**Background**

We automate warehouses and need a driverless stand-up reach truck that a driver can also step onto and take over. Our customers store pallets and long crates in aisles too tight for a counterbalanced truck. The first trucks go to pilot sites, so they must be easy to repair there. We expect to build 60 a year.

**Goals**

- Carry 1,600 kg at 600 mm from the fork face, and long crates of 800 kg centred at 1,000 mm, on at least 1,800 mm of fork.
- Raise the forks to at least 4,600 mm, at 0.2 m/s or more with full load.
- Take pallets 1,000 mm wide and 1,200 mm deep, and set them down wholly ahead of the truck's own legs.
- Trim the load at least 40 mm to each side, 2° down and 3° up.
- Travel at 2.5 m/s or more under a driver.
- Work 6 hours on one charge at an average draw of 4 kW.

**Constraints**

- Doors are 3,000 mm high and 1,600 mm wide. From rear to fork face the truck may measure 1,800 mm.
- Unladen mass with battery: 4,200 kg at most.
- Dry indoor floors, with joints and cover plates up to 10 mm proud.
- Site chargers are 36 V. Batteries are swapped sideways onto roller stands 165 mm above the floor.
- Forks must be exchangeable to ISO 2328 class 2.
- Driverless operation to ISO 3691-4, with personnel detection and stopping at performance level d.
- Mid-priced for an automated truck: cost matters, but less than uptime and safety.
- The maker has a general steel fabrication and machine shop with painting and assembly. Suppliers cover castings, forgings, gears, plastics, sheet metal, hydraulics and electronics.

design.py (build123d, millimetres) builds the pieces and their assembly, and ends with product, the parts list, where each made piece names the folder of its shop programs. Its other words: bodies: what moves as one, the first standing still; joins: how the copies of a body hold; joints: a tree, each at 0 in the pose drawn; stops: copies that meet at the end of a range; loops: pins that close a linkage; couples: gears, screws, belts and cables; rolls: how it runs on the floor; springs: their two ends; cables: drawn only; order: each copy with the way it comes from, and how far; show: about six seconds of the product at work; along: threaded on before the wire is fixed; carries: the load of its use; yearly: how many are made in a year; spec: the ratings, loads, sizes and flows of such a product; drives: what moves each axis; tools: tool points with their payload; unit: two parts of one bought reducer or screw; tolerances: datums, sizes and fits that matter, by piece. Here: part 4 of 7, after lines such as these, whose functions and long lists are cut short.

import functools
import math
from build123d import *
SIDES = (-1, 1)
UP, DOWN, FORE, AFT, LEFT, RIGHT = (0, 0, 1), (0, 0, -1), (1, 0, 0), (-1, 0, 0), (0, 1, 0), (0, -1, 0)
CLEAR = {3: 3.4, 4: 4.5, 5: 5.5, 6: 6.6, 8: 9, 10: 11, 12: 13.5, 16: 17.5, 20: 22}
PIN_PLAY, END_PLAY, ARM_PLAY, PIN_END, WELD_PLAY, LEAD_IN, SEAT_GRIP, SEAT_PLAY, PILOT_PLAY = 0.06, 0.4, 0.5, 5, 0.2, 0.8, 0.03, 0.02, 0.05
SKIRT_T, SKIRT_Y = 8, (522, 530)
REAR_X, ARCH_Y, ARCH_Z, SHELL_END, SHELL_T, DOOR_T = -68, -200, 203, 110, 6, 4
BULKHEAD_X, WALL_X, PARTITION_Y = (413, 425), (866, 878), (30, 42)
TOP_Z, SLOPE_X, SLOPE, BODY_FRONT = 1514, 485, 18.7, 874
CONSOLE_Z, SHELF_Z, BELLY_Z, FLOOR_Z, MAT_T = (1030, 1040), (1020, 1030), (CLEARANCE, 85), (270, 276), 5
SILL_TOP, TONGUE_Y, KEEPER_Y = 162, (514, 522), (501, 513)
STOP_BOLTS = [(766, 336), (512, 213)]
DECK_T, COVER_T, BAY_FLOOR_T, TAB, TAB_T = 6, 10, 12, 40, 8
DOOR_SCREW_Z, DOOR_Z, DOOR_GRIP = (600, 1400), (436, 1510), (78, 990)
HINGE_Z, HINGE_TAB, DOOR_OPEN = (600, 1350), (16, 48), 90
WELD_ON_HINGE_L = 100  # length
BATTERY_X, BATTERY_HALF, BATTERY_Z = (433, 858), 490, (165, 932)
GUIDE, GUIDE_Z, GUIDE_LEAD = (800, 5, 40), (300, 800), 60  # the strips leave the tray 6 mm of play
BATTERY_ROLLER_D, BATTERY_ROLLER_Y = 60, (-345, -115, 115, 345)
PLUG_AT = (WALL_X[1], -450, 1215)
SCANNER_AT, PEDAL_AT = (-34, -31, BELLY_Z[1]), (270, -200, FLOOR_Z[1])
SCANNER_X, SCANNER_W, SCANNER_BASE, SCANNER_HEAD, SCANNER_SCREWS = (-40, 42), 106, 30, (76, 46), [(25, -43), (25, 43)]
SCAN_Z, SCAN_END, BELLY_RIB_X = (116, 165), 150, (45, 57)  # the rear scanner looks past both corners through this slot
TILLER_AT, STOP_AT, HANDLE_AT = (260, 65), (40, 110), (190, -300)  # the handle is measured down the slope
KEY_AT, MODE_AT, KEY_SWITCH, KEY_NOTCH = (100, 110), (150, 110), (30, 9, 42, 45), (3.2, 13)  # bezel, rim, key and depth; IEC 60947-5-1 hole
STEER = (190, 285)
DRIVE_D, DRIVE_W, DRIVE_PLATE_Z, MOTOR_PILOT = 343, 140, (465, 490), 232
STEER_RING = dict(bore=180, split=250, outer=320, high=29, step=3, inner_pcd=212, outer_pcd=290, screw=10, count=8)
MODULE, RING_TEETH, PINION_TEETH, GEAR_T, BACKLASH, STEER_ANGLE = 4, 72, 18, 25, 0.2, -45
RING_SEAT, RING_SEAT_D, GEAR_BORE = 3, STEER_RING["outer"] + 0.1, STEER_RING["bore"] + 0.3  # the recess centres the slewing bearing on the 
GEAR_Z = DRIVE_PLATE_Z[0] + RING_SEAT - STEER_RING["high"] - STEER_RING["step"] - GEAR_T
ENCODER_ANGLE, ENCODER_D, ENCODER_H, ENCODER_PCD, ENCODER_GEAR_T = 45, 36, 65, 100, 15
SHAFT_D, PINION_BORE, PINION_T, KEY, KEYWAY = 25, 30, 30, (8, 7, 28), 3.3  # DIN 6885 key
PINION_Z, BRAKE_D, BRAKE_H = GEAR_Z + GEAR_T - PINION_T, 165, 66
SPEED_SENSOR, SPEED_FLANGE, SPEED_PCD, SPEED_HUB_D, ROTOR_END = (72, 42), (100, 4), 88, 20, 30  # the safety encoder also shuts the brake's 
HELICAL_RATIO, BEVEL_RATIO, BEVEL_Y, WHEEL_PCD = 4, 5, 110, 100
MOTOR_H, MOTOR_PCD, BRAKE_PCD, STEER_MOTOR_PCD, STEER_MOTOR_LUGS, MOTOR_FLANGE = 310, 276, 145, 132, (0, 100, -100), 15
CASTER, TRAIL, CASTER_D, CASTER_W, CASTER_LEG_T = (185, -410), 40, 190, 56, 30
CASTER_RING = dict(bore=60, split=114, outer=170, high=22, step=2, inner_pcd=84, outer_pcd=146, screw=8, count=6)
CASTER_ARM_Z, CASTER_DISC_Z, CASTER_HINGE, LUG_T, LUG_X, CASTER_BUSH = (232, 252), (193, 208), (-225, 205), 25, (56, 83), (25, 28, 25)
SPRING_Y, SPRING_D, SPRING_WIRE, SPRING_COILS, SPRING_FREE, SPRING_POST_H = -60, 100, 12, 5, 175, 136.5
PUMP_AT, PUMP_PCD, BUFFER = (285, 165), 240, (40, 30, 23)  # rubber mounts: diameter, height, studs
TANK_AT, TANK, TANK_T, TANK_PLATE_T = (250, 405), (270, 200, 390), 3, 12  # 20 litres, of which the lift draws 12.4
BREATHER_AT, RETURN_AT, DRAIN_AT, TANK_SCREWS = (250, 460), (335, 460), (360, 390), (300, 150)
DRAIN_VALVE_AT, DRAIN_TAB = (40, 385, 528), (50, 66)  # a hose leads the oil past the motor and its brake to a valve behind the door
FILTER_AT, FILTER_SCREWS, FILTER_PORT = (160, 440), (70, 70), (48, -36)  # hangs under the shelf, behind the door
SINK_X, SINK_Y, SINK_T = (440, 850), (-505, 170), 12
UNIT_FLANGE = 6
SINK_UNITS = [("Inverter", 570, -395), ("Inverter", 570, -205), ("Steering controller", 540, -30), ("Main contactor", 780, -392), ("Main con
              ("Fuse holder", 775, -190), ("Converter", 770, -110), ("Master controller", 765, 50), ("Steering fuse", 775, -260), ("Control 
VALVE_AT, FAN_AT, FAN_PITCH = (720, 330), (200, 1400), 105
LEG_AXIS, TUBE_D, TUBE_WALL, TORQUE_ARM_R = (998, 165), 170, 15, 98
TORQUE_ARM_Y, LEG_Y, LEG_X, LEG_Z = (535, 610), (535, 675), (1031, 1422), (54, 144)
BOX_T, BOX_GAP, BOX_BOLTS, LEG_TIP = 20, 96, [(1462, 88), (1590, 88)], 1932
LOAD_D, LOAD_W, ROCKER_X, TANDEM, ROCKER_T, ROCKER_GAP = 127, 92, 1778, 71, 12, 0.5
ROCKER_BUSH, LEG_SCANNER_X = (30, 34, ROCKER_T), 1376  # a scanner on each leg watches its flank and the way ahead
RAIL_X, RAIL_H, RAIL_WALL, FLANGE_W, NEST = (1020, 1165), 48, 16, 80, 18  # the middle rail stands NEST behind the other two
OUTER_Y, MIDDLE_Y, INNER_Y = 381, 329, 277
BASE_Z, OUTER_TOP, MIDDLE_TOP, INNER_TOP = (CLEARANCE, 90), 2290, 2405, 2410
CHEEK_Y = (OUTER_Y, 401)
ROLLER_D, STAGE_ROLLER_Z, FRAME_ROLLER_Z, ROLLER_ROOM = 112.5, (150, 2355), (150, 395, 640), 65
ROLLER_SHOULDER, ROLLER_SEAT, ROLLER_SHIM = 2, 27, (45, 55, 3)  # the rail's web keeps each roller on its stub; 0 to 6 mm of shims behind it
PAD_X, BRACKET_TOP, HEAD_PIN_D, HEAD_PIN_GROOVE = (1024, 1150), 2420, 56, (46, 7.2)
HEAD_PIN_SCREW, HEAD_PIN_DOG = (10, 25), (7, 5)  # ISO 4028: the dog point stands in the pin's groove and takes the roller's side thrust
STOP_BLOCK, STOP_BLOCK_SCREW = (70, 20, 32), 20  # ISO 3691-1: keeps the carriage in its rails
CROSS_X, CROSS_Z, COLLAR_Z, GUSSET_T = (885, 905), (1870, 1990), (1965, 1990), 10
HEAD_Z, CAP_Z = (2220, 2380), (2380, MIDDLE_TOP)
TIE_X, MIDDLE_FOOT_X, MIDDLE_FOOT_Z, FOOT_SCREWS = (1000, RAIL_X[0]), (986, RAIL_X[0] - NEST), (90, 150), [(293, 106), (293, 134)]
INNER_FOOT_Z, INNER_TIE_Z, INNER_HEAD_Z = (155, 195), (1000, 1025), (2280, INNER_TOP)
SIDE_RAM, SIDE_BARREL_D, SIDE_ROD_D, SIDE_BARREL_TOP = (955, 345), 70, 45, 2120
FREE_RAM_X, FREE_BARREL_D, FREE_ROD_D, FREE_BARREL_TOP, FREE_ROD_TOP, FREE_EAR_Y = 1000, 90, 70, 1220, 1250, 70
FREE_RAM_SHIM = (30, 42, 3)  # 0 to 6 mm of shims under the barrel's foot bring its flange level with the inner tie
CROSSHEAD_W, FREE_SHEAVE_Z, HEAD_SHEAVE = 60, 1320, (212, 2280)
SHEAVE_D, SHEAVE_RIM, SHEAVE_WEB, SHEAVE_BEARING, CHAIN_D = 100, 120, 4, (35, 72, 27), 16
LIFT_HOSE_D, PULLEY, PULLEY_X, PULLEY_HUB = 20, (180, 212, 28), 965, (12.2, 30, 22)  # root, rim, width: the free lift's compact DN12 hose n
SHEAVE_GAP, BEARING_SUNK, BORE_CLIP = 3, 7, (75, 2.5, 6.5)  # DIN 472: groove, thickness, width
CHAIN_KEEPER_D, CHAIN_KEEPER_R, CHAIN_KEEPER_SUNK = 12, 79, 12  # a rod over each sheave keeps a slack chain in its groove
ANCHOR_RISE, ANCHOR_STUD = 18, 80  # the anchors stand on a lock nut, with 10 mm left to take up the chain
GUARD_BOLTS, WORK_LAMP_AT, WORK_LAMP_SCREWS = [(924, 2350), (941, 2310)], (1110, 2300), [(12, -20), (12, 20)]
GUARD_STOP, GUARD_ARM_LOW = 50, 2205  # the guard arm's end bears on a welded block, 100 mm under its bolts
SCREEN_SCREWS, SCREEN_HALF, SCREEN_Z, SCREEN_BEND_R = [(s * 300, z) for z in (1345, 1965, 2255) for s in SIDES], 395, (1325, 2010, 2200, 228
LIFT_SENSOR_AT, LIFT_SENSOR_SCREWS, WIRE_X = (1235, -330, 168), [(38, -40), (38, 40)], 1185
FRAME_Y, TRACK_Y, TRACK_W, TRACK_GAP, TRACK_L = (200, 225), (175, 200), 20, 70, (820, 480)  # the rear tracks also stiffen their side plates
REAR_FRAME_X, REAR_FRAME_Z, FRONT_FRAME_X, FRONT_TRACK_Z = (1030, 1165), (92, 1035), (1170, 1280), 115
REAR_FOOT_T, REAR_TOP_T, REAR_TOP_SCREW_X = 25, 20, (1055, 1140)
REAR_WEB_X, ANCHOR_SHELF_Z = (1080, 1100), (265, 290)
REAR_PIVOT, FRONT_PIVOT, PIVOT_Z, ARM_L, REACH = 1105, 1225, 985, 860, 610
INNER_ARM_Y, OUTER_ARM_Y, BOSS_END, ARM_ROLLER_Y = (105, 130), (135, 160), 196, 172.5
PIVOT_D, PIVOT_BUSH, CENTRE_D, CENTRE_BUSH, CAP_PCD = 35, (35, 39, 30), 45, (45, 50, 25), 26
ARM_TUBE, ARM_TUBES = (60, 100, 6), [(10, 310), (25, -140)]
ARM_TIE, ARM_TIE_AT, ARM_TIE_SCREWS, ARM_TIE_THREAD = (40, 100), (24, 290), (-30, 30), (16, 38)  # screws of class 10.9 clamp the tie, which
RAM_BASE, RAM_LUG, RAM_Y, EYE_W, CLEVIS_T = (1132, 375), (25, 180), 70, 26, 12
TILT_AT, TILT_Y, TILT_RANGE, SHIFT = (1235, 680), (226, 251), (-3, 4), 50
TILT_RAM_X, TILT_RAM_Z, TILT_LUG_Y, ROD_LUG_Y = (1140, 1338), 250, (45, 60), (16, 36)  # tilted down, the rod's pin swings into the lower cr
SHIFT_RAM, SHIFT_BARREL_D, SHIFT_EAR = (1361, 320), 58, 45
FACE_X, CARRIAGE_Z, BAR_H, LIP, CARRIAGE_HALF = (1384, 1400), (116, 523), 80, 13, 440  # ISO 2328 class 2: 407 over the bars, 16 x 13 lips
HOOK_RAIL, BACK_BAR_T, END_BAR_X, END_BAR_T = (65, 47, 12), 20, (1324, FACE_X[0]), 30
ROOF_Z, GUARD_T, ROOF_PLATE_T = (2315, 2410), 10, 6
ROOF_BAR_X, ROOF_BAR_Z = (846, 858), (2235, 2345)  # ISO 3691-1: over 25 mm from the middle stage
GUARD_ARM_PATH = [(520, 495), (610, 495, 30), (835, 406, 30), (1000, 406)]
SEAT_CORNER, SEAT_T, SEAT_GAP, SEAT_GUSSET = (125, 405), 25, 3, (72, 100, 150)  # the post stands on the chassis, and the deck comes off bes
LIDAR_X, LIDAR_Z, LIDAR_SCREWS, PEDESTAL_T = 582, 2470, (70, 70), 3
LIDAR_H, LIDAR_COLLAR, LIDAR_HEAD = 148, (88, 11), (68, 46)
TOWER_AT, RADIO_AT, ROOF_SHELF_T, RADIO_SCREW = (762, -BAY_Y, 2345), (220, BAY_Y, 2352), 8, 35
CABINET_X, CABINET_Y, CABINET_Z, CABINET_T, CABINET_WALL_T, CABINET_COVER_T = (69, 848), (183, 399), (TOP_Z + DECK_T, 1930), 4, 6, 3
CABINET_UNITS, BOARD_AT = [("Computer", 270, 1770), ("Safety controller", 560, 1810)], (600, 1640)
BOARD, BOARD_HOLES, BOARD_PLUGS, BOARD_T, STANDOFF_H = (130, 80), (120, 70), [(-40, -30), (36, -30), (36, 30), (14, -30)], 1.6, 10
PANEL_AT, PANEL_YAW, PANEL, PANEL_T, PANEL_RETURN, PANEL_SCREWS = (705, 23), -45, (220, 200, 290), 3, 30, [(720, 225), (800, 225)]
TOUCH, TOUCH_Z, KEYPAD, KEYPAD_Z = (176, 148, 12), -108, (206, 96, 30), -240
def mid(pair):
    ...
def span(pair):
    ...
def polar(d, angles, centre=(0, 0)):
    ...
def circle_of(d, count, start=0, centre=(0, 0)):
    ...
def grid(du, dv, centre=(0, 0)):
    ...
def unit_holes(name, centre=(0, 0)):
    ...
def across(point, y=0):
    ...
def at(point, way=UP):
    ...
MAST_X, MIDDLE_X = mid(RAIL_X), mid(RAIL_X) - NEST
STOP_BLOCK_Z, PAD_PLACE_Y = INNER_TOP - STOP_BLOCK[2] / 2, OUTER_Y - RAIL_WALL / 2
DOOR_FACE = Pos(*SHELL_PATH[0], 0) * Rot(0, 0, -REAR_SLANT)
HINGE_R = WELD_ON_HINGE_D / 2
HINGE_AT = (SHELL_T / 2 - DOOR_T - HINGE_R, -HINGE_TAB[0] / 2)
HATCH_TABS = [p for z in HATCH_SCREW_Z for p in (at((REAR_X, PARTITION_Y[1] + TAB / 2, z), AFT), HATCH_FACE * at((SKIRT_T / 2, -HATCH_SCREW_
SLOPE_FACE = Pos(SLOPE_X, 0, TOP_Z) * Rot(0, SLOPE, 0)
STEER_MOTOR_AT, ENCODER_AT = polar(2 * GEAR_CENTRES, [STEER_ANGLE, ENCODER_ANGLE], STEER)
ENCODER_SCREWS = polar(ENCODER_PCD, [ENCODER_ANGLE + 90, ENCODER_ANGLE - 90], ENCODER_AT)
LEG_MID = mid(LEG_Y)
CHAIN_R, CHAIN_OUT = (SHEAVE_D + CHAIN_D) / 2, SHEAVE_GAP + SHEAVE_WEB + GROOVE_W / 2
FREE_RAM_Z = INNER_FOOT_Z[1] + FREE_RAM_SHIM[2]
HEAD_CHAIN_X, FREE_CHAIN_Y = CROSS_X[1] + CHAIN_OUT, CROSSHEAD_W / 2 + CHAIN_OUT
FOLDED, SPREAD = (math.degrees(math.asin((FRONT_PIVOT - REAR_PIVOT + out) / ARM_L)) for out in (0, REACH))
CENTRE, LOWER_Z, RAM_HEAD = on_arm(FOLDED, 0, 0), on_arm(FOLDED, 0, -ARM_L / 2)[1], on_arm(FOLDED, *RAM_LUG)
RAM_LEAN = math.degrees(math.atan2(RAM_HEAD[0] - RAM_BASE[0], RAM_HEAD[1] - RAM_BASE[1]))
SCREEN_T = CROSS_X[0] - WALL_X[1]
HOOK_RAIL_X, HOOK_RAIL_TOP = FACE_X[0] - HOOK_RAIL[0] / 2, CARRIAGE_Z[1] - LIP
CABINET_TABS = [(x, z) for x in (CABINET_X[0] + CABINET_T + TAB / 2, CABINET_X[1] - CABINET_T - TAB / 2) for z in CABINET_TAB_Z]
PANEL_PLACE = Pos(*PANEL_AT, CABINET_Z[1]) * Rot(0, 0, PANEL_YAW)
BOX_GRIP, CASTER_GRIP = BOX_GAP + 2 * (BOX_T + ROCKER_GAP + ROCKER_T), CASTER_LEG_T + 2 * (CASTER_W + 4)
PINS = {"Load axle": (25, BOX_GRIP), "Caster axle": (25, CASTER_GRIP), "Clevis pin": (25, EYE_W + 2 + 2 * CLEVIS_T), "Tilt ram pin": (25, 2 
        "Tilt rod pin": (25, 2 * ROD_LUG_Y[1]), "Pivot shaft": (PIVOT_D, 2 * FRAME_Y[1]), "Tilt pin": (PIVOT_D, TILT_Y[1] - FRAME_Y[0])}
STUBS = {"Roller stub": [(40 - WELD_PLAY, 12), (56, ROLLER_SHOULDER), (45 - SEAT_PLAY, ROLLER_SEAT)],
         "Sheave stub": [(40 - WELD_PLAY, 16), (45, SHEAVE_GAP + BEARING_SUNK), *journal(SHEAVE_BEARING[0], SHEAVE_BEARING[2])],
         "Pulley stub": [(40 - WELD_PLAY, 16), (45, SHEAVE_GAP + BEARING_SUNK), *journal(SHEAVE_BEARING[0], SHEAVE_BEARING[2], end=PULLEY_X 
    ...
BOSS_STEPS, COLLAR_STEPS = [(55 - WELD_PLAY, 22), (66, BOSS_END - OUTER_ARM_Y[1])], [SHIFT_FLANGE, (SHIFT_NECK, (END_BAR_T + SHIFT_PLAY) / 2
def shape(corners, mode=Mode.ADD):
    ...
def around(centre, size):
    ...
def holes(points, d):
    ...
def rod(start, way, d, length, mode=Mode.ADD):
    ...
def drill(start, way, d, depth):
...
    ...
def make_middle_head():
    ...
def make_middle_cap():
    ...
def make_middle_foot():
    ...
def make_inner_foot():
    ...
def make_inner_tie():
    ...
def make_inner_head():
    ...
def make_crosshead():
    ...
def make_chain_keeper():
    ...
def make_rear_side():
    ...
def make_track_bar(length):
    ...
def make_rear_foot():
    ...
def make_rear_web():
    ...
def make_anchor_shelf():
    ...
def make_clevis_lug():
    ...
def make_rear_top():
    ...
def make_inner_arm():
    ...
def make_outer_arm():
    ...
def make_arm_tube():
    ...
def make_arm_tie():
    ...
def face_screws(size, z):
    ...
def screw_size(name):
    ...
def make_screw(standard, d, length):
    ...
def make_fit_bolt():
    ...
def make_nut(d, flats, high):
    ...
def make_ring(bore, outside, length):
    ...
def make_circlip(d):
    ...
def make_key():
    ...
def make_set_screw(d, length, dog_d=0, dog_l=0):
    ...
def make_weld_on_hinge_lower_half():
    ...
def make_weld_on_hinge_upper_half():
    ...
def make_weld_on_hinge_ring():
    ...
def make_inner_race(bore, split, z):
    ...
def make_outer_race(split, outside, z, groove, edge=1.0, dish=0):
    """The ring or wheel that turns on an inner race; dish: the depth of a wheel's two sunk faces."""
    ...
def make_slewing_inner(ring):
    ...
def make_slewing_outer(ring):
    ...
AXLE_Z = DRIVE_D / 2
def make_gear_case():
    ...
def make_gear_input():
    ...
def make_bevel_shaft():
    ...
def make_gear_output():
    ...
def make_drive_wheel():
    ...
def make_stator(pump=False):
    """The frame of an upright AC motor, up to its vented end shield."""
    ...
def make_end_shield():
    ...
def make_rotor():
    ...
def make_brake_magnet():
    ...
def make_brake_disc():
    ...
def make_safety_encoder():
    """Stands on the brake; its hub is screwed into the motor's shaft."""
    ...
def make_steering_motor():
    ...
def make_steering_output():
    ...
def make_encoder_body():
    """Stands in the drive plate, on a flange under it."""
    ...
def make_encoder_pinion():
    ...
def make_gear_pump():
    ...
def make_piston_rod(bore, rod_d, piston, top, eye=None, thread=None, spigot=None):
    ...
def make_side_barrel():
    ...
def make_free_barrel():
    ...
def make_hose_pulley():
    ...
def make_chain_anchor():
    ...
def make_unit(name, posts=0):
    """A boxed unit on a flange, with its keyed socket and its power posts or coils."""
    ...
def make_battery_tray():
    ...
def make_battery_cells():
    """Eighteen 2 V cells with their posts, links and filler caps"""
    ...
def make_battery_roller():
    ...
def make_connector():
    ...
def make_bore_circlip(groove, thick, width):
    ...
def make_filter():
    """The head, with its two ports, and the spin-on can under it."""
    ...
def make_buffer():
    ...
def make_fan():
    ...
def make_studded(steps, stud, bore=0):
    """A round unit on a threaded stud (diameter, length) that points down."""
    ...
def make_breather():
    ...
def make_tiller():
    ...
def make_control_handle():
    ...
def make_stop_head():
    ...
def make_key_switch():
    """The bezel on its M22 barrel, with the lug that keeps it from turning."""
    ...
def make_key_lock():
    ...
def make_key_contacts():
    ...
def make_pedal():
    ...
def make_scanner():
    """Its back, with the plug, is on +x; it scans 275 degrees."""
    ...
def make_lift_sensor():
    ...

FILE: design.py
def make_lidar_body():
    with BuildPart() as part:
        with BuildSketch():
            RectangleRounded(115, 120, 22)
        extrude(amount=LIDAR_H)
        chamfer(part.faces().sort_by(Axis.Z)[-1].edges(), 12)
        for p in grid(*LIDAR_SCREWS):
            drill((*p, 0), UP, 6, 14)
    return part.part


def make_lidar_head():
    with BuildPart() as part:
        rod((0, 0, LIDAR_H), UP, *LIDAR_COLLAR)
        rod((0, 0, LIDAR_H + LIDAR_COLLAR[1]), UP, *LIDAR_HEAD)
        fillet(part.edges().sort_by(Axis.Z)[-1], 10)
    return part.part


def make_roof_unit(x, half, z, radius, screws, sides, lens=0):
    """A camera, lamp or sounder that looks aft, with tapped holes in its flanks."""
    with BuildPart() as part:
        block(x, (-half, half), z, radius)
        if lens:
            drill((x[0], 0, mid(z)), FORE, lens, 4)
        for s in sides:
            for u, v in screws:
                drill((u, s * half, v), (0, -s, 0), 6, 14)
    return part.part


def make_radio():
    with BuildPart() as part:
        with BuildSketch(Plane.XZ):
            shape([(-99, 0), (-99, -30), (-72, -105, 14), (72, -105, 14), (99, -30), (99, 0)])
        extrude(amount=55, both=True)
        for s in SIDES:
            drill((0, s * RADIO_SCREW, 0), DOWN, 6, 14)
    return part.part


def make_work_lamp():
    with BuildPart() as part:
        with BuildSketch():
            shape([(-40, -14, 8), (28, -42, 6), (28, 42, 6), (-40, 14, 8)])
        extrude(amount=48)
        for p in WORK_LAMP_SCREWS:
            drill((*p, 0), UP, CLEAR[6], 8)
            drill((*p, 8), UP, 11, 40)
    return part.part


def make_face_unit(size, z):
    """The touch screen's bezel or the keypad's box, with sunk screw seats."""
    with BuildPart() as part:
        with BuildSketch():
            RectangleRounded(size[0], size[1], 5)
            holes(face_screws(size, 0), CLEAR[3])
        extrude(amount=size[2])
        if size[2] > z:
            for p in face_screws(size, 0):
                drill((*p, z), UP, 8.5, size[2])
    return part.part


def make_touch_glass():
    with BuildPart() as part:
        block(around(0, TOUCH[0] - 30), around(0, TOUCH[1] - 24), (TOUCH[2], TOUCH[2] + 1.5))
    return part.part


def make_standoff():
    with BuildPart() as part:
        with BuildSketch():
            RegularPolygon(2.75, 6, major_radius=False)
        extrude(amount=STANDOFF_H)
        rod((0, 0, 0), DOWN, 3, 6)
        drill((0, 0, STANDOFF_H), DOWN, 3, 7)
    return part.part


# ================================================================ Places. Of a pair, the right copy comes first.
def pair(piece, y, x=0, z=0):
    return [Pos(x, s * y, z) * piece for s in SIDES]


def outward(x, y, z):
    return [at((x, s * y, z), (0, s, 0)) for s in SIDES]


def inward(x, y, z):
    return [at((x, s * y, z), (0, -s, 0)) for s in SIDES]


def place(piece, places, lift=0):
    return [p * Pos(0, 0, lift) * piece for p in places]


def screws(name, places, lift=0):
    return place(make_screw(*screw_size(name)), places, lift)


def level(points, z, way=UP):
    return [at((*p, z), way) for p in points]


def pin_clips(name, places):
    d, grip = PINS[name]
    return [p * Rot(turn, 0, 0) * Pos(0, 0, grip / 2 + END_PLAY + 0.05) * make_circlip(d) for p in places for turn in (180, 0)]


def stub_clips(name, places):
    steps = STUBS[name]
    return place(make_circlip(round(steps[2][0])), places, steps[1][1] + steps[2][1] + 0.05)


def rails(piece, y, x=MAST_X, z=0):
    return [Pos(x, s * y, z) * Rot(0, 0, 90 - 90 * s) * piece for s in SIDES]


def tracks(x, z):
    return [Pos(x + d * (TRACK_GAP + TRACK_W) / 2, s * mid(TRACK_Y), z) for s in SIDES for d in SIDES]


def turned_over(piece, z):
    return [Pos(0, 0, mid(z)) * Rot(90 - 90 * s, 0, 0) * piece for s in SIDES]


STEER_AXIS, MOTOR_PLACE, AXLE = Pos(*STEER, 0), Pos(*STEER, DRIVE_PLATE_Z[1]), at((*STEER, AXLE_Z), LEFT)
PINION_PLACE, ENCODER_PINION_PLACE = (Pos(*p, 0) * Rot(0, 0, (a + 180 - 180 / PINION_TEETH) % (360 / PINION_TEETH)) for p, a in ((STEER_MOTOR_AT, STEER_ANGLE), (ENCODER_AT, ENCODER_ANGLE)))
SCANNERS = [Pos(*SCANNER_AT), *(Pos(LEG_SCANNER_X, s * (LEG_MID + SCANNER_SCREWS[0][0]), LEG_Z[1]) * Rot(0, 0, -90 * s) for s in SIDES)]
DOOR_HINGES = [DOOR_FACE * Pos(*HINGE_AT, z) * Rot(90, 0, 0) * Pos(0, 0, -HINGE_R) for z in HINGE_Z]
PUMP_PLACE, TANK_PLACE = Pos(*PUMP_AT, SHELF_Z[1] + BUFFER[1]), Pos(*TANK_AT, SHELF_Z[1])
LID_Z = SHELF_Z[1] + 2 * TANK_PLATE_T + TANK[2]
CASTER_AXLE = (CASTER[0] - TRAIL, CASTER[1], CASTER_D / 2)
CASTER_WHEELS = [at((CASTER_AXLE[0], CASTER[1] + s * CASTER_LEG_T / 2, CASTER_AXLE[2]), (0, s, 0)) for s in SIDES]
CASTER_PINS = [at((CASTER[0] + s * mid(LUG_X), *CASTER_HINGE), FORE) for s in SIDES]
LOAD_WHEELS = [at((ROCKER_X + d * TANDEM, s * LEG_MID, LOAD_D / 2), LEFT) for s in SIDES for d in SIDES]
BOX_FACES = [(s * LEG_MID, d) for s in SIDES for d in SIDES]
MAST_STUBS = (outward(MAST_X, MIDDLE_Y, STAGE_ROLLER_Z[0]) + inward(MAST_X, MIDDLE_Y - RAIL_WALL, STAGE_ROLLER_Z[1]) + outward(MIDDLE_X, INNER_Y, STAGE_ROLLER_Z[0])
              + [p for z in FRAME_ROLLER_Z for p in outward(MAST_X, FRAME_Y[1], z)])
MAST_ROLLERS = MAST_STUBS + inward(MIDDLE_X, OUTER_Y - RAIL_WALL, STAGE_ROLLER_Z[1])
CARRIAGE_STOPS, WORK_LAMPS = inward(MAST_X, INNER_Y - RAIL_WALL, STOP_BLOCK_Z), outward(WORK_LAMP_AT[0], CHEEK_Y[1], WORK_LAMP_AT[1])
SHEAVES = [at((CROSS_X[1], s * HEAD_SHEAVE[0], HEAD_SHEAVE[1]), FORE) for s in SIDES] + outward(FREE_RAM_X, CROSSHEAD_W / 2, FREE_SHEAVE_Z)
ANCHORS = [(x, s * y, z, t) for x, y, z, t in ((HEAD_CHAIN_X, HEAD_SHEAVE[0] + CHAIN_R, COLLAR_Z[1], span(COLLAR_Z)), (HEAD_CHAIN_X, HEAD_SHEAVE[0] - CHAIN_R, INNER_FOOT_Z[1], span(INNER_FOOT_Z)),
                                                (FREE_RAM_X - CHAIN_R, FREE_CHAIN_Y, INNER_TIE_Z[1], span(INNER_TIE_Z)), (FREE_RAM_X + CHAIN_R, FREE_CHAIN_Y, ANCHOR_SHELF_Z[1], span(ANCHOR_SHELF_Z))) for s in SIDES]
INNER_ARMS, OUTER_ARMS = (Pos(CENTRE[0], 0, CENTRE[1]) * Rot(0, s * FOLDED, 0) for s in SIDES)

INNER_ARM_FEET, OUTER_ARM_FEET = outward(FRONT_PIVOT, INNER_ARM_Y[1], LOWER_Z), outward(REAR_PIVOT, OUTER_ARM_Y[1], LOWER_Z)
ARM_ROLLERS = outward(FRONT_PIVOT, ARM_ROLLER_Y, LOWER_Z) + outward(REAR_PIVOT, ARM_ROLLER_Y, LOWER_Z)
CENTRES, RAM_STUBS = outward(CENTRE[0], INNER_ARM_Y[1], CENTRE[1]), inward(RAM_HEAD[0], INNER_ARM_Y[0], RAM_HEAD[1])
CAP_LIFT = span(OUTER_ARM_Y) + OUTER_ARM_Y[0] - INNER_ARM_Y[1] + ARM_PLAY
REACH_RAMS = [Pos(RAM_BASE[0], s * RAM_Y, RAM_BASE[1]) * Rot(0, RAM_LEAN, 0) for s in SIDES]
CLEVIS_PINS = [at((RAM_BASE[0], s * RAM_Y, RAM_BASE[1]), LEFT) for s in SIDES]
PIVOT_SHAFTS = [at((x, 0, PIVOT_Z), LEFT) for x in (REAR_PIVOT, FRONT_PIVOT)]
TILT_PINS = [at((TILT_AT[0], s * mid((FRAME_Y[0], TILT_Y[1])), TILT_AT[1]), LEFT) for s in SIDES]
TILT_RAM, TILT_RAM_PINS = Pos(TILT_RAM_X[0], 0, TILT_RAM_Z) * Rot(0, 90, 0), [at((x, 0, TILT_RAM_Z), LEFT) for x in TILT_RAM_X]
SHIFT_COLLARS = [at(across(SHIFT_RAM, CARRIAGE_HALF - END_BAR_T / 2 + s * (COLLAR_STEPS[0][1] + COLLAR_STEPS[1][1])), (0, -s, 0)) for s in SIDES]
SHIFT_PLACE, SHIFT_ROD_TOP = at(across(SHIFT_RAM, TILT_Y[1]), LEFT), SHIFT_COLLARS[0].position.Y - TILT_Y[1]
SINK_TOP, CABINET_FLOOR = CONSOLE_Z[1] + SINK_T, CABINET_Z[0] + CABINET_T
CABINET_PLACES = {name: at((x, CABINET_Y[1], z), RIGHT) for name, x, z in CABINET_UNITS}
BOARD_PLACE = at((BOARD_AT[0], CABINET_Y[1], BOARD_AT[1]), RIGHT)
TOUCH_PLACE, KEYPAD_PLACE = (PANEL_PLACE * at((0, -PANEL[1] / 2, z), RIGHT) for z in (TOUCH_Z, KEYPAD_Z))
CAMERA_PLACE, HANDLE_PLACE = Pos(HOOK_RAIL_X, 0, HOOK_RAIL_TOP) * Rot(0, 0, 90), SLOPE_FACE * Pos(*HANDLE_AT, 0)
BATTERY_ROLLER_Z = BATTERY_Z[0] - BATTERY_ROLLER_D / 2
DOOR_SCREWS = [at((REAR_X, mid(PARTITION_Y), z), AFT) for z in DOOR_SCREW_Z]
STOP_BOLT_PLACES = [p for x, z in STOP_BOLTS for p in outward(x, SKIRT_Y[1], z)]
SET_SCREW_TIPS = [at(across(centre, s * mid(FRAME_Y)), way) * Pos(0, 0, (PIVOT_D - PIN_PLAY) / 2) for centre, way in (((REAR_PIVOT, PIVOT_Z), UP), ((FRONT_PIVOT, PIVOT_Z), UP), (TILT_AT, FORE)) for s in SIDES]
SET_SCREW_TIPS += [at((FREE_RAM_X + 12.45, 0, FREE_ROD_TOP + 15), FORE)]
HEAD_PIN_SCREW_TIPS = level([(MIDDLE_X, s * mid(CHEEK_Y)) for s in SIDES], STAGE_ROLLER_Z[1] + HEAD_PIN_GROOVE[0] / 2)
SPRING_AT = (CASTER[0], SPRING_Y)
SCREEN_PLACES = [at((x, y, z), way) for (y, z), (x, way) in zip(SCREEN_SCREWS, [(CROSS_X[0], FORE)] * 2 + [(WALL_X[1], AFT)] * 2 + [(ROOF_BAR_X[0] - SCREEN_T, AFT)] * 2)]
PULLEY_PLACE, SPEED_PLACE = at((PULLEY_X, -HEAD_SHEAVE[0], HEAD_SHEAVE[1]), FORE), MOTOR_PLACE * Pos(0, 0, MOTOR_H + BRAKE_H)
KEY_PLACE, MODE_PLACE = level([KEY_AT, MODE_AT], CABINET_Z[0])
WASHER_T, COVER_WASHER = 3, (6.4, 18, 1.6)


def sink_units(name):
    return [Pos(x, y, SINK_TOP) for n, x, y in SINK_UNITS if n == name]


def on(origin, points):
    return [origin * Pos(*p, 0) for p in points]


if __name__ == "__main__":
    assembly = Compound(children=[
        # Chassis
        make_skirt(),  # Skirt-1
        make_right_shell(),  # Right shell-1
        make_left_shell(),  # Left shell-1
        Pos(BULKHEAD_X[0], 0, 0) * make_bulkhead(),  # Bulkhead-1
        Pos(WALL_X[0], 0, 0) * make_front_wall(),  # Front wall-1
        Pos(0, mid(PARTITION_Y), 0) * make_partition(),  # Partition-1
        Pos(0, 0, BELLY_Z[0]) * make_belly_plate(),  # Belly plate-1
        Pos(BELLY_RIB_X[0], 0, 0) * make_belly_rib(),  # Belly rib-1
        Pos(mid((BULKHEAD_X[1], WALL_X[0])), 0, BELLY_Z[0]) * make_bay_floor(),  # Bay floor-1
        Pos(0, 0, CONSOLE_Z[0]) * make_console_floor(),  # Console floor-1
        Pos(0, 0, DRIVE_PLATE_Z[0]) * make_drive_plate(),  # Drive plate-1
        Pos(0, 0, SHELF_Z[0]) * make_pump_shelf(),  # Pump shelf-1
        *pair(make_sill(), mid(SKIRT_Y)),  # Sill
        *pair(make_sill_keeper(), mid(KEEPER_Y)),  # Sill keeper
        *place(make_ledge(), [Pos(0, y, FLOOR_Z[0]) for _, y in FLOOR_SCREWS[:2]]),  # Ledge
        *place(make_cover_tab(), top_screws(-1)[:3] + top_screws(1)[:3] + [at((x, CABINET_Y[0], z), RIGHT) for x, z in CABINET_TABS] + HATCH_TABS),  # Cover tab
        make_wheel_cover(),  # Wheel cover-1
        *screws("Wheel cover screw", HATCH_TABS, SKIRT_T),  # Wheel cover screw
        *place(make_hinge_tab(), [DOOR_FACE * Pos(SHELL_T / 2, 0, z - WELD_ON_HINGE_L / 2) for z in HINGE_Z]),  # Hinge tab
        *place(make_weld_on_hinge_lower_half(), DOOR_HINGES),  # Door hinge pin
        *place(make_weld_on_hinge_ring(), DOOR_HINGES),  # Door hinge ring
        *place(make_weld_on_hinge_upper_half(), DOOR_HINGES),  # Door hinge socket
        make_door(),  # Door-1
        *screws("Door screw", DOOR_SCREWS, DOOR_T),  # Door screw
        Pos(0, 0, TOP_Z) * make_post_seat(),  # Post seat-1
        Pos(SEAT_GUSSET[0], SKIRT_Y[0], TOP_Z - SEAT_T) * make_seat_gusset(),  # Seat gusset-1
        make_deck(),  # Deck-1
        *screws("Deck screw", top_screws(1), DECK_T),  # Deck screw
        make_console_cover(),  # Console cover-1
        *place(make_ring(*COVER_WASHER), top_screws(-1), COVER_T),  # Cover washer
        *screws("Cover screw", top_screws(-1), COVER_T + COVER_WASHER[2]),  # Cover screw
        Pos(0, 0, FLOOR_Z[0]) * make_floor_plate(),  # Floor plate-1
        *screws("Floor screw", level(FLOOR_SCREWS, FLOOR_Z[1])),  # Floor screw
        Pos(0, 0, FLOOR_Z[1]) * make_floor_mat(),  # Floor mat-1
        Pos(0, -SKIRT_Y[0], 0) * make_back_pad(),  # Back pad-1
        Pos(*PEDAL_AT) * make_pedal(),  # Presence pedal-1
        *screws("Pedal screw", on(Pos(*PEDAL_AT), [(s * 75, 0) for s in SIDES]), 6),  # Pedal screw
        *place(make_scanner(), SCANNERS),  # Safety scanner
        *screws("Scanner screw", [p for scanner in SCANNERS for p in on(scanner, SCANNER_SCREWS)], 6),  # Scanner screw
        Pos(*TILLER_AT, CABINET_Z[0]) * make_tiller(),  # Tiller-1
        HANDLE_PLACE * Pos(0, 0, COVER_T) * make_control_handle(),  # Control handle-1
        Pos(*STOP_AT, CABINET_Z[0]) * make_studded([(29.5, 11)], (22, 45)),  # Emergency stop button body-1
        Pos(*STOP_AT, CABINET_Z[0]) * make_stop_head(),  # Emergency stop button head-1
        KEY_PLACE * make_key_switch(),  # Key switch head-1
        KEY_PLACE * make_key_lock(),  # Key switch lock-1
        KEY_PLACE * make_key_contacts(),  # Key switch contacts-1
        MODE_PLACE * make_key_switch(),  # Mode switch head-1
        MODE_PLACE * make_key_lock(),  # Mode switch lock-1
        MODE_PLACE * make_key_contacts(),  # Mode switch contacts-1
        *place(make_nut(22, 28, 6), [*level([TILLER_AT, STOP_AT], TOP_Z), HANDLE_PLACE, *level([KEY_AT, MODE_AT], TOP_Z), at(DRAIN_VALVE_AT, AFT) * Pos(0, 0, -TAB_T)], -6),  # Panel nut
        # Battery
        *place(make_battery_roller(), [at((BULKHEAD_X[1], y, BATTERY_ROLLER_Z), FORE) for y in BATTERY_ROLLER_Y]),  # Battery roller
        *screws("Battery roller screw", [at((x, y, BATTERY_ROLLER_Z), way) for x, way in ((BULKHEAD_X[0], AFT), (WALL_X[1], FORE)) for y in BATTERY_ROLLER_Y]),  # Battery roller screw
        *place(make_battery_guide(), [Pos(x, 0, z) * Rot(0, 0, a) for x, a in ((BULKHEAD_X[1], -90), (WALL_X[0], 90)) for z in GUIDE_Z]),  # Battery guide
        Pos(mid(BATTERY_X), 0, BATTERY_Z[0]) * make_battery_tray(),  # Battery tray-1
        Pos(mid(BATTERY_X), 0, BATTERY_Z[0]) * make_battery_cells(),  # Battery cells-1
        *pair(make_retainer(), mid(SKIRT_Y)),  # Retainer
        *pair(make_retainer_tongue(), mid(TONGUE_Y)),  # Retainer tongue
        *place(make_ring(17, 50, WASHER_T), [*STOP_BOLT_PLACES, at((*SPRING_AT, CASTER_ARM_Z[1]))]),  # Large washer
        *screws("Battery stop bolt", STOP_BOLT_PLACES, WASHER_T),  # Battery stop bolt
        Pos(*PLUG_AT) * make_connector(),  # Battery connector-1
        *screws("Connector screw", [at((PLUG_AT[0], PLUG_AT[1] + s * 32, PLUG_AT[2]), FORE) for s in SIDES], 6),  # Connector screw
        # Drive unit
        STEER_AXIS * Pos(0, 0, GEAR_Z + GEAR_T) * make_slewing_outer(STEER_RING),  # Steering bearing outer ring-1
        STEER_AXIS * Pos(0, 0, GEAR_Z + GEAR_T) * make_slewing_inner(STEER_RING),  # Steering bearing inner ring-1
        *screws("Steering ring screw", level(ring_holes(STEER_RING, "outer_pcd", STEER), DRIVE_PLATE_Z[0] + RING_SEAT, DOWN), STEER_RING["high"] - 11),  # Steering ring screw
        STEER_AXIS * Pos(0, 0, GEAR_Z) * make_ring_gear(),  # Ring gear-1
        STEER_AXIS * make_gear_case(),  # Gear unit case-1
        STEER_AXIS * make_gear_input(),  # Gear unit input pinion-1
        STEER_AXIS * Pos(0, BEVEL_Y, 0) * make_bevel_shaft(),  # Gear unit bevel shaft-1
        AXLE * make_gear_output(),  # Gear unit output-1
        *screws("Gear unit screw", level(ring_holes(STEER_RING, "inner_pcd", STEER), GEAR_Z + GEAR_T), STEER_RING["high"] - 11),  # Gear unit screw
        AXLE * make_drive_wheel(),  # Drive wheel-1
        *screws("Wheel screw", [AXLE * p for p in level(circle_of(WHEEL_PCD, 5), 22, DOWN)]),  # Wheel screw
        MOTOR_PLACE * make_stator(),  # Traction motor stator-1
        MOTOR_PLACE * make_end_shield(),  # Traction motor end shield-1
        MOTOR_PLACE * make_rotor(),  # Traction motor rotor-1
        *screws("Motor screw", on(MOTOR_PLACE, circle_of(MOTOR_PCD, 4)), MOTOR_FLANGE),  # Motor screw
        MOTOR_PLACE * Pos(0, 0, MOTOR_H) * make_brake_magnet(),  # Brake magnet-1
        MOTOR_PLACE * Pos(0, 0, MOTOR_H) * make_brake_disc(),  # Brake disc-1
        *screws("Brake screw", on(MOTOR_PLACE, circle_of(BRAKE_PCD, 3)), MOTOR_H + BRAKE_H),  # Brake screw
        SPEED_PLACE * make_safety_encoder(),  # Safety encoder-1
        MOTOR_PLACE * Pos(0, 0, MOTOR_H + ROTOR_END) * make_studded([(SPEED_HUB_D, BRAKE_H - ROTOR_END + SPEED_SENSOR[1] - 10.5)], (8, 14)),  # Safety encoder hub-1
        *screws("Safety encoder screw", on(SPEED_PLACE, circle_of(SPEED_PCD, 2, 90)), SPEED_FLANGE[1]),  # Safety encoder screw
        Pos(*STEER_MOTOR_AT, DRIVE_PLATE_Z[1]) * Rot(0, 0, STEER_ANGLE) * make_steering_motor(),  # Steering motor-1
        PINION_PLACE * Pos(0, 0, DRIVE_PLATE_Z[1]) * make_steering_output(),  # Steering motor output-1
        *screws("Steering motor screw", level(polar(STEER_MOTOR_PCD, [STEER_ANGLE + a for a in STEER_MOTOR_LUGS], STEER_MOTOR_AT), DRIVE_PLATE_Z[1]), MOTOR_FLANGE),  # Steering motor screw
        PINION_PLACE * Pos(0, 0, PINION_Z + PINION_T / 2) * make_key(),  # Pinion key-1
        PINION_PLACE * Pos(0, 0, PINION_Z) * make_pinion(),  # Pinion-1
        PINION_PLACE * at((0, 0, PINION_Z - 0.05), DOWN) * make_circlip(PINION_BORE),  # Pinion circlip-1
        Pos(*ENCODER_AT, DRIVE_PLATE_Z[0]) * Rot(0, 0, ENCODER_ANGLE) * make_encoder_body(),  # Steering encoder-1
        ENCODER_PINION_PLACE * Pos(0, 0, DRIVE_PLATE_Z[0]) * make_encoder_pinion(),  # Steering encoder pinion-1
        *screws("Encoder screw", level(ENCODER_SCREWS, DRIVE_PLATE_Z[0], DOWN), 6),  # Encoder screw
        # Caster
        *place(make_caster_post(), [Pos(CASTER[0] + s * LUG_X[1], *CASTER_HINGE) for s in SIDES]),  # Caster post
        Pos(*SPRING_AT, BELLY_Z[1]) * make_spring_post(),  # Spring post-1
        Pos(*SPRING_AT, BELLY_Z[1]) * make_caster_spring(),  # Caster spring-1
        *screws("Spring bolt", level([SPRING_AT], CASTER_ARM_Z[1]), WASHER_T),  # Spring bolt
        Pos(*CASTER, CASTER_ARM_Z[0]) * make_caster_arm(),  # Caster arm-1
        *place(make_caster_arm_lug(), [Pos(CASTER[0] + s * LUG_X[0], *CASTER_HINGE) for s in SIDES]),  # Caster arm lug
        *place(make_ring(*CASTER_BUSH), [at((CASTER[0] + s * LUG_X[0], *CASTER_HINGE), FORE) for s in SIDES], -LUG_T / 2),  # Caster bush
        *place(make_pin("Clevis pin"), CASTER_PINS + CLEVIS_PINS),  # Clevis pin
        *pin_clips("Clevis pin", CASTER_PINS + CLEVIS_PINS),  # Clevis circlip
        Pos(*CASTER, CASTER_DISC_Z[1]) * make_slewing_outer(CASTER_RING),  # Caster bearing outer ring-1
        Pos(*CASTER, CASTER_DISC_Z[1]) * make_slewing_inner(CASTER_RING),  # Caster bearing inner ring-1
        *screws("Caster ring screw", level(ring_holes(CASTER_RING, "outer_pcd", CASTER), CASTER_ARM_Z[0], DOWN), CASTER_RING["high"] - 9),  # Caster ring screw
        *screws("Caster disc screw", level(ring_holes(CASTER_RING, "inner_pcd", CASTER), CASTER_DISC_Z[1]), CASTER_RING["high"] - 9),  # Caster disc screw
        Pos(*CASTER, CASTER_DISC_Z[0]) * make_caster_disc(),  # Caster disc-1
        Pos(*CASTER_AXLE) * make_caster_leg(),  # Caster leg-1
        at(CASTER_AXLE, LEFT) * make_pin("Caster axle"),  # Caster axle-1
        *pin_clips("Caster axle", [at(CASTER_AXLE, LEFT)]),  # Caster circlip
        *place(make_inner_race(25, 44, (0, CASTER_W + 4)), CASTER_WHEELS),  # Caster wheel bearing
        *place(make_outer_race(44, CASTER_D, (3, CASTER_W + 3), CASTER_W / 2 + 2, 8, 6), CASTER_WHEELS),  # Caster wheel
        # Pump, tank, valves and power stage
        *place(make_buffer(), level(circle_of(PUMP_PCD, 4, 45, PUMP_AT), SHELF_Z[1])),  # Pump mount
        *place(make_nut(8, 13, 6.8), level(circle_of(PUMP_PCD, 4, 45, PUMP_AT), SHELF_Z[0], DOWN)),  # Pump mount nut
        PUMP_PLACE * make_stator(pump=True),  # Pump motor-1
        PUMP_PLACE * make_end_shield(),  # Pump motor end shield-1
        PUMP_PLACE * make_gear_pump(),  # Gear pump-1
        *place(make_nut(8, 13, 6.8), on(PUMP_PLACE, circle_of(PUMP_PCD, 4, 45)), MOTOR_FLANGE),  # Pump nut
        TANK_PLACE * make_tank_floor(),  # Tank floor-1
        *place(make_tank_wall(), [TANK_PLACE * Rot(0, 0, a) for a in (0, 180)], TANK_PLATE_T),  # Tank wall
        Pos(*TANK_AT, LID_Z - TANK_PLATE_T) * make_tank_lid(),  # Tank lid-1
        *screws("Tank screw", on(TANK_PLACE, grid(*TANK_SCREWS)), TANK_PLATE_T),  # Tank screw
        at((*TANK_AT, SHELF_Z[1]), DOWN) * make_studded([(44, 14), (32, 22)], (33, 12), 25),  # Tank stud-1
        at((*RETURN_AT, SHELF_Z[1]), DOWN) * make_studded([(44, 26), (32, 10)], (33, 12), 25),  # Return check valve-1
        at((*DRAIN_AT, SHELF_Z[1]), DOWN) * make_studded([(26, 14), (18, 22)], (18, 12), 11),  # Drain stud-1
        Pos(*DRAIN_VALVE_AT[:2], 0) * make_drain_tab(),  # Drain tab-1
        at(DRAIN_VALVE_AT, AFT) * make_studded([(30, 10), (22, 4), (28, 18)], (22, 32)),  # Drain valve-1
        Pos(*FILTER_AT, SHELF_Z[0]) * make_filter(),  # Return filter-1
        *screws("Filter screw", level(grid(*FILTER_SCREWS, FILTER_AT), SHELF_Z[0], DOWN), 8),  # Filter screw
        Pos(*BREATHER_AT, LID_Z) * make_breather(),  # Breather-1
        Pos(*VALVE_AT, CONSOLE_Z[1]) * make_unit("Valve block", 4),  # Valve block-1
        Pos(0, 0, CONSOLE_Z[1]) * make_heat_sink(),  # Heat sink plate-1
        *screws("Heat sink screw", level(grid(span(SINK_X) - 24, span(SINK_Y) - 24, (mid(SINK_X), mid(SINK_Y))), SINK_TOP)),  # Heat sink screw
        *place(make_unit("Inverter", 5), sink_units("Inverter")),  # Inverter
        *place(make_unit("Steering controller", 5), sink_units("Steering controller")),  # Steering controller
        *place(make_unit("Main contactor", 2), sink_units("Main contactor")),  # Main contactor
        *place(make_unit("Fuse holder", 3), sink_units("Fuse holder")),  # Fuse holder
        *place(make_unit("Steering fuse", 2), sink_units("Steering fuse")),  # Steering fuse
        *place(make_unit("Control fuse", 2), sink_units("Control fuse")),  # Control fuse
        *place(make_unit("Converter", 4), sink_units("Converter")),  # Converter
        *place(make_unit("Master controller"), sink_units("Master controller")),  # Master controller
        *screws("Console unit screw", level([p for name, *centre in SINK_UNITS for p in unit_holes(name, centre)], SINK_TOP) + level(unit_holes("Valve block", VALVE_AT), CONSOLE_Z[1]), UNIT_FLANGE),  # Console unit screw
        at((BULKHEAD_X[1], *FAN_AT), FORE) * make_fan(),  # Fan-1
        *screws("Fan screw", on(at((BULKHEAD_X[1], *FAN_AT), FORE), grid(FAN_PITCH, FAN_PITCH)), 38),  # Fan screw
        # Legs
        *place(make_cross_tube(), outward(LEG_AXIS[0], CHEEK_Y[1], LEG_AXIS[1])),  # Cross tube
        *pair(make_torque_arm(), mid(TORQUE_ARM_Y)),  # Torque arm
        *pair(make_leg_bar(), LEG_MID),  # Leg bar
        *place(make_box_side(), [Pos(0, y + d * (BOX_GAP + BOX_T) / 2, 0) for y, d in BOX_FACES]),  # Wheel box side
        *pair(make_box_nose(), LEG_MID, LEG_TIP - 14),  # Wheel box nose
        *place(make_fit_bolt(), [at((x, y + d * (BOX_GAP / 2 + BOX_T), z), (0, d, 0)) for x, z in BOX_BOLTS for y, d in BOX_FACES]),  # Wheel box bolt
        *place(make_stub("Rocker stub"), [at((ROCKER_X, y + d * (BOX_GAP / 2 + BOX_T), LOAD_D / 2), (0, d, 0)) for y, d in BOX_FACES]),  # Rocker stub
        *place(make_rocker(), [at((ROCKER_X, y + d * (BOX_GRIP - ROCKER_T) / 2, LOAD_D / 2), LEFT) for y, d in BOX_FACES]),  # Rocker
        *place(make_ring(*ROCKER_BUSH), [at((ROCKER_X, y + d * (BOX_GRIP - ROCKER_T) / 2, LOAD_D / 2), LEFT) for y, d in BOX_FACES], -ROCKER_T / 2),  # Rocker bush
        *place(make_pin("Load axle"), LOAD_WHEELS),  # Load axle
        *pin_clips("Load axle", LOAD_WHEELS),  # Load axle circlip
        *place(make_set_screw(6, 20), [at((ROCKER_X + e * TANDEM, y + d * (BOX_GRIP - ROCKER_T) / 2, LOAD_D / 2), (e, 0, 0)) for y, d in BOX_FACES for e in SIDES], 20 + (25 - PIN_PLAY) / 2),  # Axle set screw
        *place(make_inner_race(25, 44, around(0, BOX_GAP - 1)), LOAD_WHEELS),  # Load wheel bearing
        *place(make_outer_race(44, LOAD_D, around(0, LOAD_W), 0, 5), LOAD_WHEELS),  # Load wheel
        # Outer mast
        Pos(0, 0, BASE_Z[0]) * make_mast_base(),  # Mast base-1
        *rails(Rot(0, 0, 180) * make_outer_rail(), OUTER_Y, z=BASE_Z[1]),  # Outer rail
        *pair(make_mast_cheek(), mid(CHEEK_Y)),  # Mast cheek
        Pos(CROSS_X[0], 0, 0) * make_mast_crossbar(),  # Mast crossbar-1
        *turned_over(make_mast_collar(), COLLAR_Z),  # Mast collar
        *pair(make_collar_gusset(), OUTER_Y + GUSSET_T / 2, z=COLLAR_Z[1]),  # Collar gusset
        *pair(make_guard_bracket(), mid(CHEEK_Y)),  # Guard bracket
        *pair(make_roller_pad(), PAD_PLACE_Y),  # Roller pad
        *pair(make_guard_stop(), CHEEK_Y[1] + GUARD_T / 2, GUARD_ARM_PATH[-1][0], GUARD_ARM_LOW),  # Guard stop
        Pos(0, -CHEEK_Y[1], 0) * make_lamp_guard(-1),  # Right lamp guard-1
        Pos(0, CHEEK_Y[1], 0) * make_lamp_guard(1),  # Left lamp guard-1
        *place(make_work_lamp(), WORK_LAMPS),  # Work lamp
        *screws("Work lamp screw", [q for p in WORK_LAMP_SCREWS for lamp in WORK_LAMPS for q in on(lamp, [p])], 8),  # Work lamp screw
        make_mast_screen(),  # Mast screen-1
        *place(make_ring(*COVER_WASHER), SCREEN_PLACES),  # Screen washer
        *screws("Screen screw", SCREEN_PLACES, COVER_WASHER[2]),  # Screen screw
        Pos(0, 0, LIFT_SENSOR_AT[2]) * make_sensor_shelf(),  # Sensor shelf-1
        Pos(*LIFT_SENSOR_AT) * make_lift_sensor(),  # Lift sensor-1
        *screws("Lift sensor screw", on(Pos(*LIFT_SENSOR_AT), LIFT_SENSOR_SCREWS), 6),  # Lift sensor screw
        *pair(make_side_barrel(), SIDE_RAM[1], SIDE_RAM[0], BASE_Z[1]),  # Lift cylinder barrel
        *pair(make_piston_rod(56, SIDE_ROD_D, (40, 80), CAP_Z[0] - BASE_Z[1], thread=16), SIDE_RAM[1], SIDE_RAM[0], BASE_Z[1]),  # Lift cylinder rod
        *screws("Ram foot bolt", level([(SIDE_RAM[0], s * SIDE_RAM[1]) for s in SIDES], BASE_Z[0], DOWN)),  # Ram foot bolt
        *screws("Ram head bolt", level([(SIDE_RAM[0], s * SIDE_RAM[1]) for s in SIDES], CAP_Z[1])),  # Ram head bolt
        # Middle and inner stages
        Pos(MIDDLE_X, RAIL_WALL / 2 - MIDDLE_Y, 0) * make_middle_rail(-1),  # Right middle rail-1
        Pos(MIDDLE_X, MIDDLE_Y - RAIL_WALL / 2, 0) * make_middle_rail(1),  # Left middle rail-1
        Pos(CROSS_X[0], 0, 0) * make_middle_head(),  # Middle head-1
        *turned_over(make_middle_cap(), CAP_Z),  # Middle cap

        Pos(MIDDLE_FOOT_X[0], 0, 0) * make_middle_foot(),  # Middle foot-1
        *screws("Middle foot screw", [at((MIDDLE_FOOT_X[0], s * y, z), AFT) for y, z in FOOT_SCREWS for s in SIDES], -0.2),  # Middle foot screw
        Pos(MAST_X, RAIL_WALL / 2 - INNER_Y, 0) * make_inner_rail(-1),  # Right inner rail-1
        Pos(MAST_X, INNER_Y - RAIL_WALL / 2, 0) * make_inner_rail(1),  # Left inner rail-1
        *place(make_carriage_stop(), CARRIAGE_STOPS),  # Carriage stop
        *screws("Carriage stop screw", [p for d in SIDES for stop in CARRIAGE_STOPS for p in on(stop, [(d * STOP_BLOCK_SCREW, 0)])], STOP_BLOCK[1]),  # Carriage stop screw
        Pos(0, 0, INNER_FOOT_Z[0]) * make_inner_foot(),  # Inner foot-1
        Pos(0, 0, INNER_TIE_Z[0]) * make_inner_tie(),  # Inner tie-1
        Pos(TIE_X[0], 0, 0) * make_inner_head(),  # Inner head-1
        *place(make_stub("Roller stub"), MAST_STUBS),  # Roller stub
        *place(make_head_roller_pin(), inward(MIDDLE_X, CHEEK_Y[1], STAGE_ROLLER_Z[1])),  # Head roller pin
        *place(make_set_screw(*HEAD_PIN_SCREW, *HEAD_PIN_DOG), HEAD_PIN_SCREW_TIPS, HEAD_PIN_SCREW[1]),  # Head pin screw
        *place(make_inner_race(45, 74, (5, 30)), MAST_ROLLERS),  # Mast roller inner ring
        *place(make_outer_race(74, ROLLER_D, (3.7, 35.7), 17.5, 1.5), MAST_ROLLERS),  # Mast roller
        *place(make_ring(*ROLLER_SHIM), MAST_ROLLERS, ROLLER_SHOULDER),  # Roller shim
        Pos(FREE_RAM_X, 0, INNER_FOOT_Z[1]) * make_ring(*FREE_RAM_SHIM),  # Free ram shim-1
        Pos(FREE_RAM_X, 0, FREE_RAM_Z) * make_free_barrel(),  # Free lift cylinder barrel-1
        Pos(FREE_RAM_X, 0, FREE_RAM_Z) * make_piston_rod(80, FREE_ROD_D, (25, 65), FREE_ROD_TOP - FREE_RAM_Z, spigot=25),  # Free lift cylinder rod-1
        *screws("Free ram screw", level([(FREE_RAM_X, s * FREE_EAR_Y) for s in SIDES], INNER_TIE_Z[1]), 18),  # Free ram screw
        Pos(FREE_RAM_X, 0, FREE_ROD_TOP) * make_crosshead(),  # Crosshead-1
        *place(make_set_screw(8, 20), SET_SCREW_TIPS, 20),  # Set screw
        SHEAVES[0] * make_stub("Pulley stub"),  # Pulley stub-1
        *place(make_stub("Sheave stub"), SHEAVES[1:]),  # Sheave stub
        *place(make_chain_keeper(), [Pos(0, 0, CHAIN_KEEPER_R) * p for p in SHEAVES]),  # Chain keeper
        *place(make_inner_race(SHEAVE_BEARING[0], 52, (0, SHEAVE_BEARING[2])), SHEAVES, SHEAVE_GAP + BEARING_SUNK),  # Sheave bearing inner ring
        *place(make_outer_race(52, SHEAVE_BEARING[1], (0, SHEAVE_BEARING[2]), SHEAVE_BEARING[2] / 2), SHEAVES, SHEAVE_GAP + BEARING_SUNK),  # Sheave bearing outer ring
        *place(make_sheave("Narrow sheave"), SHEAVES[::2], SHEAVE_GAP),  # Narrow sheave
        *place(make_sheave("Sheave"), SHEAVES[1::2], SHEAVE_GAP),  # Sheave
        PULLEY_PLACE * make_hose_pulley(),  # Hose pulley-1
        PULLEY_PLACE * make_inner_race(*PULLEY_HUB[:2], (0, PULLEY_HUB[2])),  # Hose pulley hub-1
        *screws("Pulley screw", [PULLEY_PLACE], PULLEY_HUB[2]),  # Pulley screw
        *place(make_bore_circlip(*BORE_CLIP), SHEAVES, SHEAVE_GAP + BEARING_SUNK - BORE_CLIP[1] - 0.05),  # Sheave bore circlip
        *stub_clips("Sheave stub", SHEAVES),  # Sheave circlip
        *place(make_chain_anchor(), [Pos(x, y, z) * Rot(0, 0, 90 * (k > 3)) for k, (x, y, z, _) in enumerate(ANCHORS)], ANCHOR_RISE),  # Chain anchor
        *place(make_nut(16, 24, 8), [Pos(x, y, z) for x, y, z, _ in ANCHORS]),  # Anchor lock nut
        *place(make_nut(16, 24, 14.8), [Pos(x, y, z - t) for x, y, z, t in ANCHORS], -14.8),  # Anchor nut
        # Pantograph
        *pair(make_rear_side(), mid(FRAME_Y)),  # Rear frame side
        Pos(0, 0, REAR_FRAME_Z[0]) * make_rear_foot(),  # Rear frame foot-1
        Pos(REAR_WEB_X[0], 0, 0) * make_rear_web(),  # Rear frame web-1
        Pos(0, 0, ANCHOR_SHELF_Z[0]) * make_anchor_shelf(),  # Anchor shelf-1
        *place(make_clevis_lug(), [Pos(RAM_BASE[0], s * RAM_Y + d * (EYE_W / 2 + 1 + CLEVIS_T / 2), RAM_BASE[1]) for s in SIDES for d in SIDES]),  # Clevis lug
        Pos(0, 0, REAR_FRAME_Z[1]) * make_rear_top(),  # Rear frame top-1
        *screws("Rear top screw", level([(x, s * mid(FRAME_Y)) for x in REAR_TOP_SCREW_X for s in SIDES], REAR_FRAME_Z[1]), REAR_TOP_T),  # Rear top screw
        at((WIRE_X, LIFT_SENSOR_AT[1], REAR_FRAME_Z[1]), DOWN) * make_studded([(12, 8), (6, 16)], (5, 10)),  # Wire clip-1
        *place(make_track_bar(TRACK_L[0]), tracks(REAR_PIVOT, REAR_FRAME_Z[0])),  # Long track bar
        *place(make_track_bar(TRACK_L[1]), tracks(FRONT_PIVOT, FRONT_TRACK_Z)),  # Track bar
        *[INNER_ARMS * arm for arm in pair(make_inner_arm(), mid(INNER_ARM_Y))],  # Inner arm
        *place(make_arm_tube(), [INNER_ARMS * Pos(u, 0, v) for u, v in ARM_TUBES]),  # Arm tube
        *[OUTER_ARMS * arm for arm in pair(make_outer_arm(), mid(OUTER_ARM_Y))],  # Outer arm
        OUTER_ARMS * Pos(ARM_TIE_AT[0], 0, ARM_TIE_AT[1]) * make_arm_tie(),  # Arm tie-1
        *screws("Arm tie screw", [OUTER_ARMS * p for d in ARM_TIE_SCREWS for p in outward(ARM_TIE_AT[0], OUTER_ARM_Y[1], ARM_TIE_AT[1] + d)]),  # Arm tie screw
